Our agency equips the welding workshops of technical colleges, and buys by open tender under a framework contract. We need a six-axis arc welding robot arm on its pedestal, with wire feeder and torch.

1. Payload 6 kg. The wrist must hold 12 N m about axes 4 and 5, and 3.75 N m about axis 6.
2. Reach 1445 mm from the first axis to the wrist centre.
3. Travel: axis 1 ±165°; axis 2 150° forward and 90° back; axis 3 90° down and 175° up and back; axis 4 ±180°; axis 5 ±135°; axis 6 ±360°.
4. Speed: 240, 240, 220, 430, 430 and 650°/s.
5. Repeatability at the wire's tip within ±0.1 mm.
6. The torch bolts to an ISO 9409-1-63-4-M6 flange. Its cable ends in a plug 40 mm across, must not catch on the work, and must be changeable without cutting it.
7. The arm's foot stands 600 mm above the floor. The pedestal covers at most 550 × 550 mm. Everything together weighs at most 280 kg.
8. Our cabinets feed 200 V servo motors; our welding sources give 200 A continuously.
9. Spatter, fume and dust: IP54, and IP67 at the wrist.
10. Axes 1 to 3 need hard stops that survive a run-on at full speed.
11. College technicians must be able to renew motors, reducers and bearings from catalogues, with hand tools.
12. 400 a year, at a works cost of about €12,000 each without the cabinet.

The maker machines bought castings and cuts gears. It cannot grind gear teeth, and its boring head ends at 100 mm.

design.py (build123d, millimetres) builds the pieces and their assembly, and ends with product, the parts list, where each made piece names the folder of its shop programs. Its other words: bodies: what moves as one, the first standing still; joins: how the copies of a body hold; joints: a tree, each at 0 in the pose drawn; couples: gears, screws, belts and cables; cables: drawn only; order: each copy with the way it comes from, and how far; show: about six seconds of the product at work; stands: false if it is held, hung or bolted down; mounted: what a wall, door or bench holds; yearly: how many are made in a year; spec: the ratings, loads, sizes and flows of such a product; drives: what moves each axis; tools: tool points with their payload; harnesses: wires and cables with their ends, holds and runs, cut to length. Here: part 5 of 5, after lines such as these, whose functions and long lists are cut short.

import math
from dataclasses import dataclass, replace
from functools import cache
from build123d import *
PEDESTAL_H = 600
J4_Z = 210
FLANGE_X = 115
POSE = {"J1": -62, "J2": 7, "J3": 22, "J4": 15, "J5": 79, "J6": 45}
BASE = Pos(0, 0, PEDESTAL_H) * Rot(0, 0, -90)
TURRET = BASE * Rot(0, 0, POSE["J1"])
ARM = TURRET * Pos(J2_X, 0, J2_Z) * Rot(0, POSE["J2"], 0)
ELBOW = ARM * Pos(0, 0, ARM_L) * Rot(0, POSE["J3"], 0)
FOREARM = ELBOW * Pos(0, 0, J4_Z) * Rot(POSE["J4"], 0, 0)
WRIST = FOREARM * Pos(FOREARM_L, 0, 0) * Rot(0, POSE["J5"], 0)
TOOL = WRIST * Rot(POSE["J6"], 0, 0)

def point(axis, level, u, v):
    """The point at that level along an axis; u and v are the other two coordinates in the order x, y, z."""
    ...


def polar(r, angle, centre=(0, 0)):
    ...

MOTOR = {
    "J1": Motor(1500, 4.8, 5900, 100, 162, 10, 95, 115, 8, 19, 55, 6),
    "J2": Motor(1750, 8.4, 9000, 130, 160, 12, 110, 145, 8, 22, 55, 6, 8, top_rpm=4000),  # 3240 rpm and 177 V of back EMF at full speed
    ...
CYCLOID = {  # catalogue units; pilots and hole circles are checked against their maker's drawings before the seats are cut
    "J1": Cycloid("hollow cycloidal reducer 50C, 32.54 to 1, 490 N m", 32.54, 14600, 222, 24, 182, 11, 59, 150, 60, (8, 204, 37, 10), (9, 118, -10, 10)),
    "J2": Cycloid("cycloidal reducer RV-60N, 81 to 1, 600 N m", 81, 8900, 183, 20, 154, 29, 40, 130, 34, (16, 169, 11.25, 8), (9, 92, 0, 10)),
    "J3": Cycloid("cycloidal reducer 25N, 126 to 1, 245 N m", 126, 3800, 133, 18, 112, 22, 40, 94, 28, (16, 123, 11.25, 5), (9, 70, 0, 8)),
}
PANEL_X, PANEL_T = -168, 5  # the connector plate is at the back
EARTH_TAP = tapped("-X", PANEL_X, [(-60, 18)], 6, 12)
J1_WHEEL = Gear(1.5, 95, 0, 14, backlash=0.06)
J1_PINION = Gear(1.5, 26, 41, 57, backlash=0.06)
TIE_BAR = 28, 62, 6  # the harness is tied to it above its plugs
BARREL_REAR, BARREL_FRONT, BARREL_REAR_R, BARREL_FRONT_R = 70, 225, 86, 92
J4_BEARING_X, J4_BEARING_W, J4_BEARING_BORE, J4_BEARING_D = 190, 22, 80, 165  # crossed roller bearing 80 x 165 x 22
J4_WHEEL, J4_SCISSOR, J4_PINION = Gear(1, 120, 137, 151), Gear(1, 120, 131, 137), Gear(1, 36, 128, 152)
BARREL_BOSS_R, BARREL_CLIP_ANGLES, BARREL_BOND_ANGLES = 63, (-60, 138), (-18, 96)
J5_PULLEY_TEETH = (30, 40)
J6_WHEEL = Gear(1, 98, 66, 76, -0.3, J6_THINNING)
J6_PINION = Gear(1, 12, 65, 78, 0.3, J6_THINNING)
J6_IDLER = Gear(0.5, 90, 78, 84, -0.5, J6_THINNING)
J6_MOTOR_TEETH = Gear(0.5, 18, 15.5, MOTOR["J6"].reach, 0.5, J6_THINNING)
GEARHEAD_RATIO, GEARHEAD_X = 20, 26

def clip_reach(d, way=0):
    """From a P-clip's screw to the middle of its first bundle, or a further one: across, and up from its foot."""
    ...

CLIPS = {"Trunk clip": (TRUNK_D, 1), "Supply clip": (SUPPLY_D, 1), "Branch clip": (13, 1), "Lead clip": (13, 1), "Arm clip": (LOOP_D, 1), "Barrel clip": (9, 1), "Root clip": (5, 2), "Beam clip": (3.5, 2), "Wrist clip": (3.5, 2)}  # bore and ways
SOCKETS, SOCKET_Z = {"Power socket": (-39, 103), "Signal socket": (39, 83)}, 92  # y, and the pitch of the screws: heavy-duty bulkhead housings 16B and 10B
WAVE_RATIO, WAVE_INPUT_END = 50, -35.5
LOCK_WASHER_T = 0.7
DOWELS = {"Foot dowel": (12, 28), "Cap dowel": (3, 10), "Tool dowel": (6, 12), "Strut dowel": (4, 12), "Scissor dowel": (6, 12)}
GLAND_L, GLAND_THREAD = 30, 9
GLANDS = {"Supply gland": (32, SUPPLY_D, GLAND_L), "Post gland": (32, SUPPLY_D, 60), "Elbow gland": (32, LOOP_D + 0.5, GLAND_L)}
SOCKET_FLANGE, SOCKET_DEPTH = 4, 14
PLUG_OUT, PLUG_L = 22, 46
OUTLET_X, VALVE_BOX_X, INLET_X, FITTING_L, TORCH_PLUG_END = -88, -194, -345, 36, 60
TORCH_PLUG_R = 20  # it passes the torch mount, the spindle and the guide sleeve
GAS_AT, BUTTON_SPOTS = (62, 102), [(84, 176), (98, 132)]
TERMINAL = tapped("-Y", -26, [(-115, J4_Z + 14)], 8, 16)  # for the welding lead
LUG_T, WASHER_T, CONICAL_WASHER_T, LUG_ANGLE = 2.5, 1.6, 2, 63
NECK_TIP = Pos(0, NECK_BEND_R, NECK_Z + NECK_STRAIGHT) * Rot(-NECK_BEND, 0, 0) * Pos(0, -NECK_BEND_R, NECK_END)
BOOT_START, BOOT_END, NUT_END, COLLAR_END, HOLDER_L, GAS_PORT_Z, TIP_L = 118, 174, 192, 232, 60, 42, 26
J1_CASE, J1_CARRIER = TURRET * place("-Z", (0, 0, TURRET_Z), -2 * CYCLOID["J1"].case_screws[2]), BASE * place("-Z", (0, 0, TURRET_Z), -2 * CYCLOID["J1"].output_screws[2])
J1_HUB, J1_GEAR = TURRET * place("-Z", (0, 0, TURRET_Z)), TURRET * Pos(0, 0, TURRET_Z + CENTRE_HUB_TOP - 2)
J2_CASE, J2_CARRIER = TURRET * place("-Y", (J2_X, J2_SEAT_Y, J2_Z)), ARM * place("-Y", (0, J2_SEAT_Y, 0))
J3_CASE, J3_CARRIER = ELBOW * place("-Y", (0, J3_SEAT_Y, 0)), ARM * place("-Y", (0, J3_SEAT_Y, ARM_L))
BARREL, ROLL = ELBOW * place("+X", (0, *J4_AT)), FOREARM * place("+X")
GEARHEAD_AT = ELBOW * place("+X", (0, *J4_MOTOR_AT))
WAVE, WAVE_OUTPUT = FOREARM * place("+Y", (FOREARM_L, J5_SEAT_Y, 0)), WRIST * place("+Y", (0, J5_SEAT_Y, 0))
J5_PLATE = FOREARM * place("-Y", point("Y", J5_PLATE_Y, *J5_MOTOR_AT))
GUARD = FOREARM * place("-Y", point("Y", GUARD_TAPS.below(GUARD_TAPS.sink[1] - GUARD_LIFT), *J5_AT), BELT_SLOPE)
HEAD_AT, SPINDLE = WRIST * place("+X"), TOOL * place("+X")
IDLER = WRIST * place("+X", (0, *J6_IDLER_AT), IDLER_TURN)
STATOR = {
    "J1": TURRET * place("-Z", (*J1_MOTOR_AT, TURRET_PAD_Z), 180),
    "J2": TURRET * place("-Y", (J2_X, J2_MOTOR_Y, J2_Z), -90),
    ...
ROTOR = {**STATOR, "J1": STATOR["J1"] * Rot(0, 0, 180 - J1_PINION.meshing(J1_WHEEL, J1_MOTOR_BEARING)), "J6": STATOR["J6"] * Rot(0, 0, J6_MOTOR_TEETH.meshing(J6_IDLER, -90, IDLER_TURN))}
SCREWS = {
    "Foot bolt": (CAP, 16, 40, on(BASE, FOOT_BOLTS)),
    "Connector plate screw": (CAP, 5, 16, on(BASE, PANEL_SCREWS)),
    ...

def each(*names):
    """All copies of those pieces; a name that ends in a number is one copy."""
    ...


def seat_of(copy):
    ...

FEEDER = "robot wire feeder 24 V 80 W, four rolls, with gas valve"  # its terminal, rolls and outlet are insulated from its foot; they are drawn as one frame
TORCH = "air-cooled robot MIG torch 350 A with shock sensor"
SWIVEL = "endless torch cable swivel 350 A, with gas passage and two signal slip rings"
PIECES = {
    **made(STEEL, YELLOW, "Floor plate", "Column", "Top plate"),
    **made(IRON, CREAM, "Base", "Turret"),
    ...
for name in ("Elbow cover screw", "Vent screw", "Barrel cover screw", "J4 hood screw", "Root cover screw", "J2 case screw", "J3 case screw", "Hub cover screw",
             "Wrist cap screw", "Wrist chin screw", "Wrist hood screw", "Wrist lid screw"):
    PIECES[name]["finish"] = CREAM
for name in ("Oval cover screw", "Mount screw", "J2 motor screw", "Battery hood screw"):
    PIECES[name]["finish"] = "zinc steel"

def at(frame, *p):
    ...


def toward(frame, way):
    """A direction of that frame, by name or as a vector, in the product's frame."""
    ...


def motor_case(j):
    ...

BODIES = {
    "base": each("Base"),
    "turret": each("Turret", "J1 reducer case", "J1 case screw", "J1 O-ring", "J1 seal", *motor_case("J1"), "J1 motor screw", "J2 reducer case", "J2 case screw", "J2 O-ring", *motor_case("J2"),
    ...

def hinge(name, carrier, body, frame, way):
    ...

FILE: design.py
JOINTS = [
    hinge("J1", "base", "turret", J1_CASE, "-Z"), hinge("J2", "turret", "lower arm", J2_CASE, "-Z"), hinge("J3", "lower arm", "elbow", J3_CASE, "-Z"),
    hinge("J4", "elbow", "forearm", BARREL * Pos(0, 0, J4_BEARING_X), "+Z"), hinge("J5", "forearm", "wrist", WAVE, "+Z"), hinge("J6", "wrist", "tool", HEAD_AT * Pos(0, 0, J6_WHEEL.start), "+Z"),
    *[hinge(name, carrier, name, frame, way) for name, carrier, frame, way in (
        ("J1 gear", "turret", J1_HUB, "-Z"), ("J1 motor", "turret", ROTOR["J1"], "-Z"), ("J2 motor", "turret", ROTOR["J2"], "-Z"), ("J3 motor", "elbow", ROTOR["J3"], "-Z"),
        ("J4 gear", "elbow", GEARHEAD_AT * Pos(0, 0, BARREL_REAR), "+Z"), ("J4 motor", "elbow", ROTOR["J4"], "+Z"), ("J5 gear", "forearm", WAVE, "+Z"), ("J5 motor", "forearm", ROTOR["J5"], "-Z"),
        ("J6 gear", "wrist", IDLER * Pos(0, 0, J6_WHEEL.start), "+Z"), ("J6 motor", "wrist", ROTOR["J6"], "+Z"))],
]


def reduced(j, follower, ratio, drive=None):
    return {"follows": f"{j} {follower}", "drive": drive or j, "ratio": ratio, "between": each(f"{j} reducer input", f"{j} reducer carrier"), "unit": True}


def meshed(follower, pinion, pinion_name, drive, wheel, wheel_name):
    return {"follows": follower, "drive": drive, "ratio": -wheel.teeth / pinion.teeth, "between": each(pinion_name, wheel_name)}


COUPLES = [
    reduced("J1", "gear", -CYCLOID["J1"].ratio), meshed("J1 motor", J1_PINION, "J1 pinion", "J1 gear", J1_WHEEL, "J1 centre gear"),
    reduced("J2", "motor", CYCLOID["J2"].ratio),
    reduced("J3", "motor", -CYCLOID["J3"].ratio),
    meshed("J4 gear", J4_PINION, "J4 pinion", "J4", J4_WHEEL, "J4 gear shaft"), reduced("J4", "motor", GEARHEAD_RATIO, "J4 gear"),
    reduced("J5", "gear", -WAVE_RATIO), {"follows": "J5 motor", "drive": "J5 gear", "between": each("J5 small pulley", "J5 large pulley"), "belt": "J5 belt-1"},
    meshed("J6 gear", J6_PINION, "J6 pinion", "J6", J6_WHEEL, "J6 spindle"), meshed("J6 motor", J6_MOTOR_TEETH, "J6 motor pinion", "J6 gear", J6_IDLER, "J6 idler gear"),
]
RATIO = {"J1": CYCLOID["J1"].ratio * J1_WHEEL.teeth / J1_PINION.teeth, "J2": CYCLOID["J2"].ratio, "J3": CYCLOID["J3"].ratio, "J4": GEARHEAD_RATIO * J4_WHEEL.teeth / J4_PINION.teeth,
         "J5": WAVE_RATIO * J5_PULLEY_TEETH[1] / J5_PULLEY_TEETH[0], "J6": J6_WHEEL.teeth / J6_PINION.teeth * J6_IDLER.teeth / J6_MOTOR_TEETH.teeth}
SPEED = {"J1": 240, "J2": 240, "J3": 220, "J4": 430, "J5": 430, "J6": 650}
GEARING_RATED = {"J1": 490, "J2": 600, "J3": 245, "J4": 40, "J5": 16, "J6": 10}
GEARING_PEAK = {"J1": 1225, "J2": 1500, "J3": 612, "J4": 80, "J5": 34, "J6": 20}
EFFICIENCY, OVERLOAD = 0.8, 2.5
RATED = {j: round(min(MOTOR[j].torque * RATIO[j] * EFFICIENCY, GEARING_RATED[j]), 1) for j in MOTOR}
PEAK = {j: round(min(OVERLOAD * MOTOR[j].torque * RATIO[j] * EFFICIENCY, GEARING_PEAK[j])) for j in MOTOR}


# ---------------------------------------------------------------- Order of assembly
def first(*names):
    return {"put": each(*names)}


def put(frame, way, travel, *names):
    return {"put": each(*names), "from": toward(frame, way), "travel": travel}


def led_in(frame, name, *moves):
    """A step of several straight moves, listed from its place outward."""
    return {"put": [name], "path": [list(Vector(toward(frame, way)) * length) for way, length in moves]}


def seated_together(*batches):
    """Steps for batches of screws and fittings, which come along their seats' axes."""
    steps = []
    for batch in batches:
        name, ways = batch[0].rpartition("-")[0], {}
        for copy in batch:
            ways.setdefault(tuple(toward(seat_of(copy), "+Z")), []).append(copy)
        steps += [{"put": copies, "from": list(way), "travel": SCREWS[name][2] + 2 if name in SCREWS else 20} for way, copies in ways.items()]
    return steps


def seated(*names):
    return seated_together(*map(each, names))


def built(name, frame, way, travel, *steps):
    """A sub-assembly that is built aside and then put in."""
    return {"group": name, "steps": list(steps)}, put(frame, way, travel, "@" + name)


def motor_unit(j):
    return *motor_case(j), f"{j} rotor"


def unit(name):
    return [piece for piece in PIECES if PIECES[piece].get("bought") == name]


def cycloid_steps(j, frame, *more):
    parts = [f"{j} reducer {part}" for part in ("case", "carrier", "input")[:3 if more else 2]]
    return *built(f"{j} reducer", frame, "+Z", 80, first(*parts), {"put": each(f"{j} O-ring"), "from": toward(frame, "-Z"), "travel": 30}, *more), *seated(f"{j} case screw")


def motor_steps(j, *fitted):
    return *built(f"{j} drive", STATOR[j], "-Z", 150, first(*motor_unit(j)), put(STATOR[j], "+Z", 70, fitted[0]), *seated(*fitted[1:])), *seated(f"{j} motor screw")

def hub_cover_steps(k):
    """The harnesses are laid and plugged by now: the glands close round them, and half a cover comes in from each side."""
    screws = each("Hub cover screw")[6 * k - 6:6 * k]
    return (put(ARM, "+X", 80, f"Hub cover-{2 * k - 1}"), *seated_together(screws[:3]), put(ARM, "-X", 25, f"Hub gland-{k}"), led_in(ARM, f"Hub supply gland-{k}", ("-X", 10), ("-Y", 10)),
            put(ARM, "-X", 80, f"Hub cover-{2 * k}"), *seated_together(screws[3:]))


ORDER = [
    first("Floor plate"), put(BASE, "+Z", 50, "Column"), put(BASE, "+Z", 50, "Top plate"), put(BASE, "+Z", 60, "Floor anchor"), *seated("Foot dowel", "Diamond pin", "Supply gland"),
    *built("foot", BASE, "+Z", 60,
           first("Base"), *seated("Tube O-ring", "Base O-ring"), put(BASE, "+Z", 120, "Cable tube"), *seated_together(each("Stop pad")[:2], each("Stop pad screw")[:4]),
           *built("turret", BASE, "+Z", 170,
                  first("Turret"), put(TURRET, "+Z", 20, "J1 seal"), *cycloid_steps("J1", J1_CASE, put(TURRET, "+Z", 30, "J1 centre gear"), *seated("J1 gear screw"))),
           *seated("J1 output screw"), put(BASE, "+Z", 170, "Tube liner")),
    *seated("Foot bolt", "Drain plug", "Earth lock washer", "Earth screw"),
    *cycloid_steps("J2", J2_CASE), *motor_steps("J2", "J2 reducer input", "J2 draw screw"), *motor_steps("J1", "J1 pinion", "J1 set screw"),
    *seated("Power plug", "Encoder plug", "Grease plug-1", "Grease plug-2", "Arm clip", "Arm clip screw", "Board standoff"),
    put(TURRET, "+Z", 30, "Battery board"), *seated("Board screw"),
    *built("post", TURRET, "+Z", 30, first("Harness post"), *seated("Post grommet", "Post gland", "Gland locknut")), *seated("Post screw"),
    *built("lower arm", ARM, "-Y", 60, first("Lower arm"), *seated("Arm O-ring"), *seated_together(each("Stop pad")[2:], each("Stop pad screw")[4:])), *seated("J2 output screw", "Bond washer-1", "Bond washer-2"),
    put(BASE, "-X", 20, "Connector gasket"),
    {"group": "connector panel", "steps": [first("Connector plate"), *seated(*SOCKETS, "Socket screw"), put(BASE, "+X", 30, "Harness stay"),
                                           *seated("Stay screw", "Stay nut", "Trunk clip-1", "Trunk clip screw-1", "Trunk clip nut-1")]},
    led_in(BASE, "@connector panel", ("-X", 20), ("+Z", 50), ("-X", 120)), *seated("Connector plate screw"),  # it is held high until the stay's lug is past the window's sill
    # The post's clip is closed with the gauge in J1's zero notches and the trunk untwisted, so that J1 twists it equally both ways
    *[led_in(TURRET, copy, ("+X", 20), ("-Y", 200)) for copy in ("Trunk clip-2", "Trunk clip screw-2")], *seated("Trunk clip nut-2"),
    *built("elbow", ARM, "+Y", 60,
           first("Elbow housing"), *cycloid_steps("J3", J3_CASE), *motor_steps("J3", "J3 reducer input", "J3 draw screw"), *seated("Grease plug-3", "Elbow gland"),
           put(BARREL, "-Z", 100, "Pinion bearing outer ring", "Pinion bearing inner ring"),
           *built("J4 shaft", BARREL, "+Z", 120,
                  first("J4 gear shaft"), put(BARREL, "-Z", 140, "J4 liner"), *seated("Scissor dowel"),
                  put(BARREL, "-Z", 30, "Scissor spring"), put(BARREL, "-Z", 30, "J4 scissor gear"), put(BARREL, "-Z", 30, "J4 snap ring"),
                  put(BARREL, "+Z", 50, "J4 bearing outer ring", "J4 bearing inner ring")),
           *built("J4 seal ring", BARREL, "+Z", 30, first("Barrel ring"), put(BARREL, "-Z", 20, "J4 seal")), *seated("Barrel ring screw")),
    *seated("J3 output screw", "Arm plug"),
    *built("forearm", BARREL, "+Z", 40, first("Forearm"), put(BARREL, "-Z", 20, "J4 seal track"), put(BARREL, "-Z", 80, "Sleeve seal"), put(FOREARM, "-Y", 70, "Root bush")),
    *seated("J4 shaft screw"), put(BARREL, "-Z", 60, "J4 rear seal"),
    *seated(*each("Bond washer")[2:6], "Barrel clip", "Barrel clip screw", "Root clip", "Root clip screw", "Beam clip", "Beam clip screw", "Wrist clip-1", "Wrist clip screw-1"),
    *seated_together(each("Bond screw")[:5]),
    *built("barrel cover", BARREL, "-Z", 240, first("Barrel cover"), put(BARREL, "+Z", 40, "Guide sleeve")), *seated("Barrel cover screw"),
    *built("J4 drive", BARREL, "-Z", 120,
           first("J4 reducer case", "J4 reducer input", "J4 reducer carrier"), put(BARREL, "+Z", 50, "J4 O-ring"), put(BARREL, "+Z", 40, "J4 pinion"), put(BARREL, "-Z", 40, *motor_unit("J4"))),
    *seated("J4 motor screw", "Grease plug-4", "Grease plug-5"),
    put(WAVE, "+Z", 60, "J5 reducer case", "J5 reducer input", "J5 reducer carrier"), *seated("J5 case screw"), put(WAVE, "-Z", 30, "J5 large pulley"), *seated("J5 pulley screw"),
    *built("J5 drive", J5_PLATE, "+Z", 150,
           first(*motor_unit("J5")), put(J5_PLATE, "+Z", 40, "J5 motor plate"), *seated("J5 motor screw"), put(J5_PLATE, "+Z", 30, "J5 small pulley"), *seated("J5 set screw")),
    {"put": each("J5 belt"), "in_place": "wound"}, *seated("J5 plate screw"),  # the belt is endless, and is looped on with the motor slid forward
    *seated("Guard standoff"), put(GUARD, "+Z", 30, "J5 guard"), *seated("Guard screw", "Wrist clip-3", "Wrist clip screw-3"),
    *built("wrist", WAVE, "+Z", 100,
           first("Wrist body"), put(WRIST, "-Y", 20, "J5 liner"), *seated("Cap dowel"), put(WRIST, "+X", 60, "J6 liner"), put(WRIST, "+X", 60, "J6 rear seal"),
           put(WRIST, "+X", 60, "J6 shim"), put(WRIST, "+X", 60, "J6 rear bearing outer ring", "J6 rear bearing inner ring"),
           put(WRIST, "+X", 40, "Idler bearing outer ring-1", "Idler bearing inner ring-1"), put(WRIST, "+X", 60, "J6 spindle"),
           *built("J6 idler", WRIST, "+X", 60, first("J6 pinion"), put(WRIST, "+X", 20, "J6 idler gear"), put(WRIST, "+X", 10, "Idler bearing outer ring-2", "Idler bearing inner ring-2")),
           *built("wrist cap", WRIST, "+X", 30, first("Wrist cap"), put(WRIST, "-X", 20, "J6 front bearing outer ring", "J6 front bearing inner ring")),
           *seated("Wrist cap screw", "Wrist chin screw"), put(WRIST, "+X", 10, "J6 front seal"), put(WRIST, "+X", 10, "Tool flange"), *seated("Tool flange screw"),
           *motor_steps("J6", "J6 motor pinion", "J6 set screw"), *seated("Wrist plug")),
    *seated("J5 output screw", "Bond washer-7", "Wrist clip-2", "Wrist clip screw-2", "Bond screw-6", "Bond screw-7"),
    put(FOREARM, "-Y", 40, "Belt cover"), *seated("Belt cover screw"), put(FOREARM, "+Y", 20, "Root cover"), *seated("Root cover screw"),
    put(WRIST, "+Y", 90, "Wrist lid"), *seated("Wrist lid screw"), put(WRIST, "-X", 20, "Wrist hood"), *seated("Wrist hood screw"), put(WRIST, "+Y", 40, "Oval cover"), *seated("Oval cover screw"),
    put(ELBOW, "-X", 140, "J4 motor hood"), *seated("J4 hood screw"), put(ELBOW, "+Y", 20, "Elbow cover"), *seated("Elbow cover screw", "Vent screw"),
    *seated("Hood standoff", "Deck standoff"), put(TURRET, "+Z", 50, "Battery hood"), *seated("Battery hood screw"),
    *built("bracket", ELBOW, "-X", 30, first("Feeder bracket"), put(ELBOW, "-Z", 30, "Feeder brace")), *seated("Bracket screw"),
    *seated("Supply clip", "Supply clip screw", "Branch clip", "Branch clip screw", "Lead clip", "Lead clip screw", "Lead clip nut"),
    *built("feeder", ELBOW, "-X", 60, first(*unit(FEEDER)), *seated("Feeder gearbox screw", "Feeder motor screw")), *seated("Feeder screw", "Feeder terminal screw", "Feeder terminal boot"),
    *hub_cover_steps(2), *hub_cover_steps(1),
    *built("torch mount", TOOL, "+X", 20, first("Torch strut"), *seated("Strut dowel"), put(TOOL, "-X", 20, "Torch mount"), *seated("Strut screw", "Tool dowel")), *seated("Mount screw"),
    put(ELBOW, "+X", 470, "Torch plug"), put(TOOL, "+X", 90, *unit(SWIVEL)), put(TOOL, "+X", 20, "Torch clamp"), *seated("Clamp screw"), put(TOOL, "+X", 70, *unit(TORCH)), *seated("Pinch screw"),
]


# ---------------------------------------------------------------- Wiring
def led(frame, *points):
    return [at(frame, *p) for p in points]


def end(copy, by, frame, p, out, **more):
    return {"on": copy, "by": by, "at": at(frame, *p), "out": toward(frame, out), **more}


def bonded(copy, number, frame, out):
    """An earth wire's ring, on the toothed washer of that number."""
    seat = seat_of(f"Bond washer-{number}")
    return {"on": copy, "by": "ring M4", "at": at(seat, 0, 0, LOCK_WASHER_T), "out": toward(frame, out), "row": toward(seat, "+Z")}


def clipped(copy, way=0, **more):
    across, up = clip_reach(CLIPS[copy.rpartition("-")[0]][0], way)
    return {"by": copy, "at": at(seat_of(copy), -across, 0, up), "along": toward(seat_of(copy), "+Y"), **more}


def gland(copy, length=GLAND_L, **more):
    return {"by": copy, "at": at(seat_of(copy), 0, 0, length - GLAND_L / 2), "along": toward(seat_of(copy), "+Z"), **more}


def fork(frame, p, along):
    return {"at": at(frame, *p), "along": toward(frame, along)}


def covered(cover, *via):
    return {"via": list(via), "cover": cover}


def motor_ends(j, **more):
    motor, frame = MOTOR[j], STATOR[j]
    if motor.frame >= 100:
        return {f"{j} {name}": end(f"{j} {part}-1", by, seat_of(plug), (PLUG_L, 0, PLUG_OUT), "+X", drawn=plug, **more)
                for name, part, by, plug in (("power", "brake", "M23 6", f"Power plug-{j[1]}"), ("encoder", "encoder", "M17 8", f"Encoder plug-{j[1]}"))}
    row, lead = (toward(frame, way) for way in (("+Z", "+Y") if j == "J6" else ("+Y", "+Z")))
    return {f"{j} {name}": end(f"{j} {part}-1", by, frame, mouth, "+X", row=row, exit=lead, **more)
            for name, part, by, mouth in (("power", "brake", "Micro-Fit 2x3", motor.power_socket), ("encoder", "encoder", "DF11 2x4", motor.encoder_socket))}


# The motor wiring is four lengths, each made and tested on the bench. They plug together in the shoulder, in the barrel and in the forearm
# Across J4 and J5, which twist a short length, power and signals are two thin harnesses of fine-stranded single wires. The signal pairs are twisted, and screened by a sleeve of conductive fabric with a drain wire.
TWIN_HARNESSES = "Forearm", "Wrist"
PLUG_PAIRS = {  # the harnesses that meet, their body and frame, the way on toward the wrist, and each pair's housing and place
    "shoulder": ("Base", "Arm", "lower arm", ARM, (0, 0, 1), {"J3": ("Mini-Fit 2x3", (-14, -160, 0)), "power": ("Micro-Fit 2x9", (8, -160, 0)), "signal": ("DF11 2x14", (28, -160, 0))}),
    "barrel": ("Arm", "Forearm", "elbow", BARREL, (-1, 2, 0), {"power": ("Micro-Fit 2x6", (44, 22, 93)), "signal": ("DF11 2x7", (56, 28, 93))}),
    "beam": ("Forearm", "Wrist", "forearm", FOREARM, (6, 0, 1), {"power": ("Micro-Fit 2x3", (520, -86, -36)), "signal": ("DF11 2x4", (518, -86, -22))}),
}


def paired(harness, where, only=None):
    near, far, body, frame, way, pairs = PLUG_PAIRS[where]
    mate, out = (far, -Vector(way)) if harness == near else (near, Vector(way))
    row = toward(frame, "+Z" if frame is BARREL else "+Y")
    mates = {name: f"{mate} {name}" if mate in TWIN_HARNESSES else mate for name in pairs}
    return {f"{where} {name}": {"by": by, "at": at(frame, *p), "out": toward(frame, tuple(out)), "row": row, "body": body, "mates": f"{mates[name]}.{where} {name}"}
            for name, (by, p) in pairs.items() if only in (None, name)}


PHASE_WIRES = {"J1": ("AWG16", 8.2), "J2": ("AWG16", 9.3), "J3": ("AWG20", 3.8), "J4": ("AWG24", 1.5), "J5": ("AWG24", 1.1), "J6": ("AWG24", 1.1)}
ENCODER_CORES = (("5V", "red", 0.15), ("0V", "black", 0.15), ("DATA_P", "blue", 0.02), ("DATA_N", "violet", 0.02), ("SCREEN", "screen", 0), ("BAT", "orange", 0.001), ("BAT_0V", "brown", 0.001))


def power_wires(j, start, finish, size=None):
    """Phases, earth and brake pair of a motor between two ends, each given with its six pins."""
    phase, amps = PHASE_WIRES[j]
    cores = [("U", phase, "red", amps), ("V", phase, "white", amps), ("W", phase, "black", amps), ("PE", phase, "green-yellow", 0), ("BRAKE", "AWG24", "yellow", 0.8), ("BRAKE_0V", "AWG24", "blue", 0.8)]
    return [[f"{j}_{net}", f"{start[0]}.{a}", f"{finish[0]}.{b}", f"{size or gauge} flex PTFE {colour}", current] for a, b, (net, gauge, colour, current) in zip(start[1], finish[1], cores)]


def encoder_cores(j, start, finish):
    return [[net if net == "BAT_0V" else f"{j}_{net}", str(a), str(b), colour, amps] for a, b, (net, colour, amps) in zip(start[1], finish[1], ENCODER_CORES)]


def encoder_cable(j, start, finish):
    """The screen has a pin of its own in every plug: it is earthed at the controller and on the encoder's case. The battery's pair runs beside the cable."""
    return {"kind": "2x2x0.14 twisted pair screened robot cable rated for torsion of 360 degrees a metre", "d": 4.4, "from": start[0], "to": finish[0], "cores": encoder_cores(j, start, finish)[:5]}


def encoder_wires(j, start, finish):
    return [[net, f"{start[0]}.{a}", f"{finish[0]}.{b}", f"AWG26 flex PTFE {colour.replace('screen', 'grey')}", amps] for net, a, b, colour, amps in encoder_cores(j, start, finish)]


def earth_wire(start, size):
    """Each length has a wire that earths the next casting, so that no link depends on a bearing or a motor for it."""
    return ["PE", start, "earth out.1", f"{size} flex PTFE green-yellow"]


def power_pins(name, k=0):
    return name, range(6 * k + 1, 6 * k + 7)


def signal_pins(name, k=0):
    return name, range(7 * k + 1, 7 * k + 8)


def motor_pins(j):
    return power_pins(f"{j} power"), signal_pins(f"{j} encoder")


# Power and signal pins of each axis at each parting. The phases of J1 and J2, which peak at 21 and 23 A, take the power socket's six 40 A contacts.
BASE_PINS = {j: (("power", [*range(3 * k + 1, 3 * k + 4), *range(3 * k + 7, 3 * k + 10)]) if k < 2 else power_pins("power", k), signal_pins("signal", k)) for k, j in enumerate(MOTOR)}
BATTERY_PINS = {j: ("battery", range(2 * k - 4, 2 * k + 3)) for k, j in enumerate(MOTOR)}
SHOULDER_PINS = {j: (power_pins("shoulder power", k - 1) if k else power_pins("shoulder J3"), signal_pins("shoulder signal", k)) for k, j in enumerate(("J3", "J4", "J5", "J6"))}
BARREL_PINS = {j: (power_pins("barrel power", k), signal_pins("barrel signal", k)) for k, j in enumerate(("J5", "J6"))}
BEAM_PINS = power_pins("beam power"), signal_pins("beam signal")


def conductors(start, onward, earth):
    """All that runs from one parting to the next, or to a motor on the way."""
    ends = {j: (*pins, *onward.get(j, motor_pins(j))) for j, pins in start.items()}
    battery = [wire for j, (_, a, _, b) in ends.items() for wire in encoder_wires(j, BATTERY_PINS[j] if start is BASE_PINS else a, b)[5:]]
    return {"wires": [*[wire for j, (a, _, b, _) in ends.items() for wire in power_wires(j, a, b)], *battery, earth_wire(earth, "AWG16")],
            "cables": [encoder_cable(j, a, b) for j, (_, a, _, b) in ends.items()]}


LOOP_CONDUIT = "conduit 19"  # it turns freely in its glands, and the wires, 12.9 mm across, lie loose in it
BASE_HARNESS = {
    "name": "Base", "after": "@connector panel",
    "ends": {
        **{name: end("Connector plate-1", "heavy-duty 42", seat_of(socket), (0, 0, -SOCKET_DEPTH), "-Z", drawn=socket, amps=10, keyed="housings of two sizes")
           for name, socket in zip(("power", "signal"), each(*SOCKETS))},
        "battery": {"board": "Battery board-1", "ref": "J1", "fitted_in_place": True},
        **motor_ends("J1"), **motor_ends("J2"), **paired("Base", "shoulder"), "earth out": bonded("Lower arm-1", 1, ARM, "-Z")},
    "holds": {"stay": clipped("Trunk clip-1"), "post": clipped("Trunk clip-2", after="Trunk clip nut-2"), "turret": clipped("Arm clip-1"), "shoulder": gland("Hub gland-1", after="Hub gland-1"),
              "J1 fork": fork(TURRET, (-52, 108, 410), "-Z"), "J2 fork": fork(TURRET, (50, 168, 332), (3, 1, 0)), "hub fork": fork(ARM, (10, -194, -52), (1, 6, -1))},
    "runs": [
        covered("braid", "power", 140, *led(BASE, (-124, -30, 54)), "stay"),
        covered("braid", "signal", 140, *led(BASE, (-122, 20, 53)), "stay"),
        # J1 twists the trunk between these two clips. A stripe on its sleeve runs straight when J1 is at zero, the middle of its range
        covered("sleeve", "stay", 510, *led(BASE, (-31, 0, 36), (-11, 0, 90), (-11, 0, 170)), *led(TURRET, (-11, 0, 320)), "post"),
        ["battery", 167, *led(TURRET, (-76, 0, 347), (-62, 0, 347), (-50, 4, 372)), "post"],
        covered("sleeve", "post", 240, *led(TURRET, (-48, 8, 498), (-48, 30, 508), (-60, 60, 504), (-84, 84, 526), (-64, 88, 560), (-33, 81, 546)), "J1 encoder"),
        covered("sleeve", "post", 190, *led(TURRET, (-49, 10, 497), (-50, 48, 504), (-52, 94, 466)), "J1 fork"),
        covered("sleeve", "J1 fork", 115, *led(TURRET, (-50, 106, 368), (-40, 93, 350)), "J1 power"),
        covered("sleeve", "J1 fork", 175, *led(TURRET, (-44, 122, 360), (-5, 150, 335)), "J2 fork"),
        covered("sleeve", "J2 fork", 95, "J2 power"), covered("sleeve", "J2 fork", 90, "J2 encoder"),
        covered("sleeve", "post", 335, *led(TURRET, (-48, -10, 498), (-48, -46, 503), (-48, -80, 450), (-30, -84, 345)), "turret"),
        covered(LOOP_CONDUIT, "turret", 580, *led(TURRET, (85, -205, 295), (125, -315, 305), (152, -372, 378), (165, -320, 430)), "shoulder"),
        ["shoulder", 90, *led(ARM, (0, -226, -4), (4, -212, -30)), "hub fork"],
        ["hub fork", 65, "shoulder J3"], ["hub fork", 60, "shoulder power"], ["hub fork", 67, "shoulder signal"], ["hub fork", 75, "earth out"]],
    **conductors(BASE_PINS, SHOULDER_PINS, "power.37"),
}
ARM_HARNESS = {
    "name": "Arm", "after": "Barrel clip screw-1",
    "ends": {**paired("Arm", "shoulder"), **motor_ends("J3"), **motor_ends("J4", after="J4 motor screw-1"), **paired("Arm", "barrel"),
             "earth in": bonded("Lower arm-1", 2, ARM, "+Z"), "earth out": bonded("Elbow housing-1", 3, BARREL, (*polar(1, BARREL_BOND_ANGLES[0] - 120), 0))},
    "holds": {"bar": {"tie": "Lower arm-1", **fork(ARM, (TIE_BAR[0] - 14, -178, TIE_BAR[1]), (0, -1, 3))}, "arm top": gland("Hub gland-2", after="Hub gland-2"), "elbow": gland("Elbow gland-1"),
              "barrel": clipped("Barrel clip-1"), "neck fork": fork(ELBOW, (101, -14, 128), (-1, 0, 3)), "J3 fork": fork(ELBOW, (62, 12, 50), (-1, 0.5, -0.7)), "J4 fork": fork(ELBOW, (10, -62, 168), "-X")},
    "runs": [
        ["shoulder J3", 70, "bar"], ["shoulder power", 60, "bar"], ["shoulder signal", 65, "bar"], ["earth in", 65, "bar"],
        covered("sleeve", "bar", 610, *led(ARM, (16, -204, 135), (17, -206, 290), (16, -203, 450), (10, -182, 497), (3, -178, 528), (0, -202, 549)), "arm top"),
        covered(LOOP_CONDUIT, "arm top", 700, *led(ELBOW, (18, -350, -4), (90, -390, 2), (180, -345, 28), (200, -245, 62), (150, -145, 94)), "elbow"),
        ["elbow", 145, *led(ELBOW, (125, -20, 94), (95, 0, 72)), "J3 fork"], ["J3 fork", 60, "J3 power"], ["J3 fork", 85, *led(ELBOW, (48, 45, 28)), "J3 encoder"],
        covered("braid", "elbow", 95, *led(ELBOW, (130, -30, 99), (112, -17, 106)), "neck fork"),
        ["neck fork", 140, *led(ELBOW, (94, -26, 154), (78, -48, 168), (55, -55, 170)), "J4 fork"], ["J4 fork", 60, "J4 power"], ["J4 fork", 80, "J4 encoder"],
        ["neck fork", 65, *led(ELBOW, (91, -4, 152)), "barrel"], ["barrel", 75, "barrel power"], ["barrel", 90, "barrel signal"], ["barrel", 35, "earth out"]],
    **conductors(SHOULDER_PINS, BARREL_PINS, "earth in.1"),
}
J5_ENDS, J6_ENDS = motor_ends("J5", after="J5 plate screw-1"), motor_ends("J6")


def across_j4(way):
    """Two thin strands of single wires, which lie along the guide sleeve at zero and wind half a turn round it either way."""
    turn, z = Rot(0, 0, 12 * way), -15 - 6 * way
    return "barrel", 305, *led(BARREL * turn, (-32, 8, 100), (-30, 3, 125), (-29, -7, 170)), *led(ROLL * turn, (-29, -7, 220)), *led(FOREARM, (254, -38, z), (259, -72, z)), "root"


def forearm_holds(way):
    return {"barrel": clipped("Root clip-2", way), "root": clipped("Root clip-1", way), "beam": clipped("Beam clip-1", way)}


FOREARM_POWER = {
    "name": "Forearm power", "after": "Beam clip screw-1",
    "ends": {**paired("Forearm", "barrel", "power"), "J5 power": J5_ENDS["J5 power"], **paired("Forearm", "beam", "power"),
             "earth in": bonded("Elbow housing-1", 4, BARREL, (*polar(1, BARREL_BOND_ANGLES[1] + 120), 0)), "earth out": bonded("Forearm-1", 5, FOREARM, (-3, 0, 1))},
    "holds": forearm_holds(0),
    "runs": [["barrel power", 100, *led(BARREL, (10, 52, 85)), "barrel"], ["earth in", 29, "barrel"], covered("sleeve", *across_j4(0)),
             ["root", 120, *led(FOREARM, (320, -82, -30), (331, -68, -45), (334, -50, -56)), "J5 power"], ["root", 105, "earth out"],
             covered("sleeve", "root", 160, "beam"), ["beam", 65, "beam power"]],
    "wires": [*power_wires("J5", BARREL_PINS["J5"][0], power_pins("J5 power")), *power_wires("J6", BARREL_PINS["J6"][0], BEAM_PINS[0]), earth_wire("earth in.1", "AWG20")],
}
FOREARM_SIGNAL = {
    "name": "Forearm signal", "after": "Beam clip screw-1",
    "ends": {**paired("Forearm", "barrel", "signal"), "J5 encoder": J5_ENDS["J5 encoder"], **paired("Forearm", "beam", "signal")},
    "holds": forearm_holds(1),
    "runs": [covered("grey sleeve", "barrel signal", 110, *led(BARREL, (15, 58, 82)), *across_j4(1), 160, "beam", 70, "beam signal"),
             covered("grey sleeve", "root", 145, *led(FOREARM, (322, -82, -28), (333, -68, -43), (335, -50, -54), (332, -18, -65)), "J5 encoder")],
    "wires": [*encoder_wires("J5", BARREL_PINS["J5"][1], signal_pins("J5 encoder")), *encoder_wires("J6", BARREL_PINS["J6"][1], BEAM_PINS[1])],
}


def across_j5(way):
    aside = 2 - 4 * way
    return "beam", 100, "guard", 155, *led(GUARD, (-14, aside, 14), (-1, aside, 4), (0, aside, -60)), *led(WRIST, (2 + aside, -36, -7)), "wrist"


def up_the_pod(x):
    """Out of the duct, and up between the motor and the pod's wall."""
    return led(WRIST, (x, -34, -48), (x, -27, -60), (x, 0, -59.3), (x, 22, -59.3))


def wrist_holds(way):
    return {name: clipped(f"Wrist clip-{number}", way) for name, number in (("beam", 1), ("guard", 3), ("wrist", 2))}


WRIST_POWER = {
    "name": "Wrist power", "after": "Wrist clip screw-2",
    "ends": {**paired("Wrist", "beam", "power"), "J6 power": J6_ENDS["J6 power"], "earth in": bonded("Forearm-1", 6, FOREARM, (2, 0, -1)), "earth out": bonded("Wrist body-1", 7, WRIST, "-X")},
    "holds": wrist_holds(0),
    "runs": [["beam power", 70, "beam"], ["earth in", 55, "beam"], covered("sleeve", *across_j5(0)), ["wrist", 110, *up_the_pod(11), "J6 power"],
             ["wrist", 135, *up_the_pod(17), *led(WRIST, (34, 31, -76)), "earth out"]],
    "wires": [*power_wires("J6", BEAM_PINS[0], power_pins("J6 power"), "AWG26"), earth_wire("earth in.1", "AWG22")],
}
WRIST_SIGNAL = {
    "name": "Wrist signal", "after": "Wrist clip screw-2",
    "ends": {**paired("Wrist", "beam", "signal"), "J6 encoder": J6_ENDS["J6 encoder"]},
    "holds": wrist_holds(1),
    "runs": [covered("grey sleeve", "beam signal", 75, *across_j5(1), 110, *up_the_pod(4), "J6 encoder")],
    "wires": encoder_wires("J6", BEAM_PINS[1], signal_pins("J6 encoder")),
}
WELDING_LEAD, WELDING_AMPS, GAS_HOSE = "50 mm2 silicone black", 200, {"kind": "black PU hose 6x4", "d": 6}
FEEDER_CORES = (("FEED_P", "red", 3.3), ("FEED_N", "black", 3.3), ("VALVE", "yellow", 0.3), ("FEEDER_24V", "orange", 0.4), ("INCH", "green", 0.02), ("SHOCK", "white", 0.02))
SUPPLY_HARNESS = {  # it is held on both sides of every joint, and crosses J2 and J3 in short loops beside those of the motor harness
    "name": "Welding supply", "after": "Feeder screw-1",
    "ends": {
        "source": {"by": "open", "at": at(BASE, -420, 0, 12 - PEDESTAL_H), "out": toward(BASE, "+X")},
        "terminal": end("Feeder frame-1", "ring M8", ELBOW, point("Y", TERMINAL.level, *TERMINAL.spots[0]), tuple(point("Y", 0, *polar(1, LUG_ANGLE))), row=toward(ELBOW, "-Y"), fitted_in_place=True),
        "control": end("Feeder valve box-1", "M17 6", ELBOW, (VALVE_BOX_X, 104, 112), "-X", fitted_in_place=True),
        "gas": end("Feeder valve box-1", "fitting", ELBOW, (VALVE_BOX_X, 66, 90), "-X")},
    "holds": {"column": gland("Supply gland-1"), "post": gland("Post gland-1", GLANDS["Post gland"][2]), "turret": clipped("Supply clip-1"),
              **{name: gland(copy, after=copy) for name, copy in zip(("shoulder", "arm top"), each("Hub supply gland"))},
              "barrel": clipped("Supply clip-2"), "fork": fork(ELBOW, (119, -126, 266), "+Z"), "branch": clipped("Branch clip-1"), "bracket": clipped("Lead clip-1"),
              "brace": {"tie": "Feeder brace-2", **fork(ELBOW, (-210, -42, 42), (1, 0, 0.3))}},
    "runs": [
        covered("sleeve", "source", 300, "column", 1200, *led(BASE, (-50, 0, -495), (10, 0, -400), (20, 0, 0), (11, 0, 150)), *led(TURRET, (10, 0, 320)), "post",
                720, *led(TURRET, (-16, 0, 632), (-80, 0, 660), (-165, -8, 632), (-200, -30, 540), (-165, -62, 420), (-75, -88, 332)), "turret",
                680, *led(TURRET, (25, -205, 308), (30, -310, 315), (50, -405, 350), (110, -425, 420), (160, -350, 465)), "shoulder",
                720, *led(ARM, (-2, -212, 48), (-6, -205, 135), (-5, -205, 290), (-8, -203, 450), (-18, -180, 500), (-24, -160, 545), (-10, -170, 582), (0, -205, 588)), "arm top",
                550, *led(ELBOW, (0, -335, 45), (60, -365, 90), (115, -305, 130), (128, -210, 140), (122, -145, 175)), "barrel", 22.5, "fork"),
        covered("sleeve", "fork", 390, *led(ELBOW, (102, -112, 322), (55, -95, 359), (0, -75, 370), (-35, -55, 354), (-66, -38, 312)), "terminal"),
        covered("sleeve", "fork", 185, *led(ELBOW, (108, -125, 292), (82, -125, 296), (65, -126, 268), (76, -125, 220)), "branch",
                352, *led(ELBOW, (62, -112, 146), (13, -80, 130), (-49, -64, 114), (-130, -58, 76)), "brace",
                245, *led(ELBOW, (-268, -36, 27), (-308, 30, 30)), "bracket"),
        ["bracket", 150, *led(ELBOW, (-308, 152, 66), (-305, 162, 88), (-300, 135, 106)), "control"],
        ["bracket", 205, *led(ELBOW, (-305, 152, 64), (-292, 168, 80), (-275, 140, 88), (-262, 90, 88), (-235, 66, 90)), "gas"]],
    "wires": [["WELD", "source.1", "terminal.1", WELDING_LEAD, WELDING_AMPS]],
    "cables": [{"kind": "6x0.5 robot cable", "d": 6.5, "from": "source", "to": "control", "cores": [[net, str(pin + 1), str(pin), colour, amps] for pin, (net, colour, amps) in enumerate(FEEDER_CORES, 1)]},
               {**GAS_HOSE, "from": "source", "to": "gas"}],
}


def shock_wires(start, finish):
    return [[net, f"{start}.{pin}", f"{finish}.{pin}", f"AWG24 PTFE {colour}", 0.02] for pin, net, colour in ((1, "SHOCK", "white"), (2, "FEEDER_24V", "black"))]


# The torch cable bends with J5. Its welding conductor is a rope of thin strands, crimped in pairs to the power contacts, round three thick-walled hoses that keep it from kinking
# Its ribs are a spiral guard, which opens on the outside of a bend where a closed conduit would crack
TORCH_STRAND, TORCH_CRIMPS = "6 mm2 silicone black", 2 * [*range(3, 8)]
TORCH_HARNESS = {  # it comes ready-made with its plug and swivel, and is pushed plug first through the torch mount, the wrist and the barrel
    "name": "Torch cable", "after": "Swivel stem-1",
    "ends": {"feeder": end("Feeder frame-1", "push-pull 7", BARREL, (0, 0, TORCH_PLUG_END), "+Z", drawn="Torch plug-1", amps=70, mm2=12),
             "torch": end("Swivel stem-1", "push-pull 7", HEAD_AT, (0, 0, BOOT_START), "-Z", drawn="Swivel stem-1", amps=70, mm2=12)},
    "runs": [covered("black spiral", "feeder", 855, *led(FOREARM, (290, 0, 0), (378, 0, 35), (487, 0, 100), (537, 0, 118), (589, 0, 115), (645, 0, 85), (685, 0, 30)), *led(WRIST, (30, 0, 0)), "torch")],
    "wires": [*shock_wires("feeder", "torch"), *[["WELD", f"feeder.{pin}", f"torch.{pin}", TORCH_STRAND, round(WELDING_AMPS / len(TORCH_CRIMPS), 1)] for pin in TORCH_CRIMPS]],
    "cables": [{"kind": kind, "d": 10, "from": "feeder", "to": "torch"} for kind in ("black PU gas hose 10x6", "black PU air blast hose 10x6, a spare", "black guide hose 10x5 with a steel wire liner")],
}
EARTH_LEAD = {
    "name": "Earth lead",
    "ends": {"base": end("Base-1", "ring M6", BASE, point("X", PANEL_X - LOCK_WASHER_T, *EARTH_TAP.spots[0]), "+Y", row=toward(BASE, "-X")),
             "earth": {"by": "open", "at": at(BASE, -250, -20, -100), "out": toward(BASE, "+Z")}},
    "runs": [["base", 185, *led(BASE, (-185, -12, 16), (-235, -12, -15)), "earth"]],
    "wires": [["PE", "base.1", "earth.1", "6 mm2 green-yellow"]],
}
GAS_LINK = {
    "name": "Gas link",
    "ends": {"valve": end("Feeder gas fitting-1", "fitting", ELBOW, (OUTLET_X + FITTING_L, *GAS_AT), "+X"), "torch": end("Torch plug-1", "fitting", BARREL, (*polar(TORCH_PLUG_R, -55), -58), (*polar(1, -55), 0))},
    "runs": [covered("sleeve", "valve", 195, *led(ELBOW, (-5, 56, 104), (10, 48, 126), (-22, 46, 146)), "torch")],
    "cables": [{**GAS_HOSE, "from": "valve", "to": "torch"}],
}
SENSOR_LEAD = {
    "name": "Shock sensor lead",
    "ends": {"boot": end("Torch boot-1", "lead", SPINDLE, (17, 17, 165), (1, 1, 0)), "sensor": end("Shock sensor-1", "lead", SPINDLE, (0, 21, 275), "+Y")},
    "holds": {"upper": {"at": at(SPINDLE, 0, 92, 200), "along": toward(SPINDLE, (0, 1, 2))}, "lower": {"at": at(SPINDLE, 0, 104, 262), "along": toward(SPINDLE, (0, -1, 4))}},
    "runs": [covered("shrink", "boot", 100, "upper"), covered("white sleeve", "upper", 70, "lower"), covered("shrink", "lower", 90, "sensor")],
    "wires": shock_wires("boot", "sensor"),
}

WELD = [(5, -30, 34, -16, -34, -41), (-9, -19, 26, -2, -31, -109), (-11, 0, 7, -1, -22, -156), (-5, 16, -12, -7, -13, -191), (4, 23, -21, -15, -8, -223),
        (13, 17, -13, -22, -12, -255), (20, 2, 5, -29, -21, -290), (18, -18, 25, -29, -30, -335), (5, -30, 34, -16, -34, -401)]
SHOW = [{"move": dict(zip(POSE, WELD[0])), "seconds": 1}, *[{"move": dict(zip(POSE, angles)), "seconds": 0.5, "steady": True} for angles in WELD[1:]],
        {"move": dict(zip(POSE, (45, -30, 5, 30, -20, -200))), "seconds": 0.8}, {"move": dict.fromkeys(POSE, 0), "seconds": 0.8}]

product = {
    "name": "Six-axis arc welding robot",
    "yearly": 400,
    "pieces": PIECES,
    "bodies": BODIES,
    "joins": [[*each(a, b), how] for a, b, how in (
        ("Column", "Floor plate", "weld"), ("Top plate", "Column", "weld"), ("Feeder brace-1", "Feeder bracket", "weld"), ("Feeder brace-2", "Feeder bracket", "weld"),
        ("Guide sleeve", "Barrel cover", "press"), ("Tube liner", "Cable tube", "press"), ("J4 seal track", "Forearm", "press"), ("Diamond pin", "Top plate", "press"),
        ("J4 liner", "J4 gear shaft", "snap"), ("Root bush", "Forearm", "press"), ("Sleeve seal", "Forearm", "press"), ("Feeder terminal boot", "Feeder terminal screw", "press"),
        ("J6 rear bearing outer ring", "Wrist body", "press"), ("J6 front bearing outer ring", "Wrist cap", "press"),
        ("J6 rear bearing inner ring", "J6 spindle", "glue"), ("J6 front bearing inner ring", "J6 spindle", "glue"),
        ("J6 idler gear", "J6 pinion", "press"), ("J4 pinion", "J4 reducer carrier", "press"), ("J4 rear seal", "Elbow housing", "press"), ("Pinion bearing outer ring", "Elbow housing", "press"),
        *[(copy, piece, "press") for dowel, piece in zip(DOWELS, ("Top plate", "Wrist body", "Torch mount", "Torch strut", "J4 gear shaft")) for copy in each(dowel)],
        ("J1 seal", "Turret", "press"), ("J4 seal", "Barrel ring", "press"), ("J6 liner", "Wrist body", "press"), ("J6 rear seal", "Wrist body", "press"), ("J6 front seal", "Wrist cap", "press"),
        ("Torch clamp", "Torch insulator", "clamp"))],
    "joints": JOINTS,
    "couples": COUPLES,
    "drives": [{"joint": j, "by": each(f"{j} stator", f"{j} rotor"), "rated": RATED[j], "peak": PEAK[j], "speed": SPEED[j], "brake": True} for j in MOTOR],
    "tools": [{"on": "Tool flange-1", "at": at(TOOL, FLANGE_X, 0, 0), "payload_kg": 6}],

    # The controller and the welding source stand apart; their rails end at the base's connector plate and the column's gland.
    #   200 V three-phase from six amplifiers, 8.2, 9.3, 3.8, 1.5, 1.1 and 1.1 A (peaks 2.5 times that): power socket, harnesses Base, Arm, Forearm power and Wrist power, U, V, W and earth of J1 to J6.
    #   24 V from six brake outputs, 0.8 A each at most: power socket, the same harnesses, a pair to each spring-applied brake.
    #   5 V from the six encoder inputs, 0.15 A each: signal socket, a screened cable with a data pair for each absolute encoder; those of J5 and J6 go on in Forearm signal and Wrist signal.
    #   3.6 V from the battery board, 0.2 mA behind a 50 mA fuse: a twisted pair to each encoder.
    #   Welding current, 200 A at 24 V without end: harness Welding supply, the feeder's terminal, Torch cable, contact tip; it returns by the work.
    #   24 V from the welding source, 4 A: harness Welding supply to feed motor, gas valve and buttons, and on through Torch cable and Shock sensor lead to the shock sensor.
    #   Protective earth: a core to each motor; a chain of wires to the lower arm, elbow, forearm and wrist, 0.08 ohm in all, each ring on its own screw; harness Earth lead to the base.
    #   The stop buttons are on the cabinet and the pendant; they and the shock sensor open the amplifiers' contactor and drop the brakes.
    "harnesses": [BASE_HARNESS, ARM_HARNESS, FOREARM_POWER, FOREARM_SIGNAL, WRIST_POWER, WRIST_SIGNAL, SUPPLY_HARNESS, TORCH_HARNESS, GAS_LINK, SENSOR_LEAD, EARTH_LEAD],
    "cables": [{"d": 34, "finish": "black rubber", "through": [["elbow", at(ELBOW, x, 0, z), toward(ELBOW, "-X")] for x, z in ((INLET_X, J4_Z), (INLET_X - 170, J4_Z - 22))]}],  # the wire's conduit, which goes on to its drum
    "order": ORDER,
    "show": SHOW,
    "stands": False,
    "mounted": each("Floor plate", "Floor anchor"),
    "spec": {"grams": 240000,
             "flows": [{"of": "argon", "bar": 0.3, "in": at(SPINDLE, 0, 0, BOOT_START + 2), "out": at(SPINDLE * NECK_TIP, 6.5, 0, GAS_PORT_Z), "bore": 2}]},
}
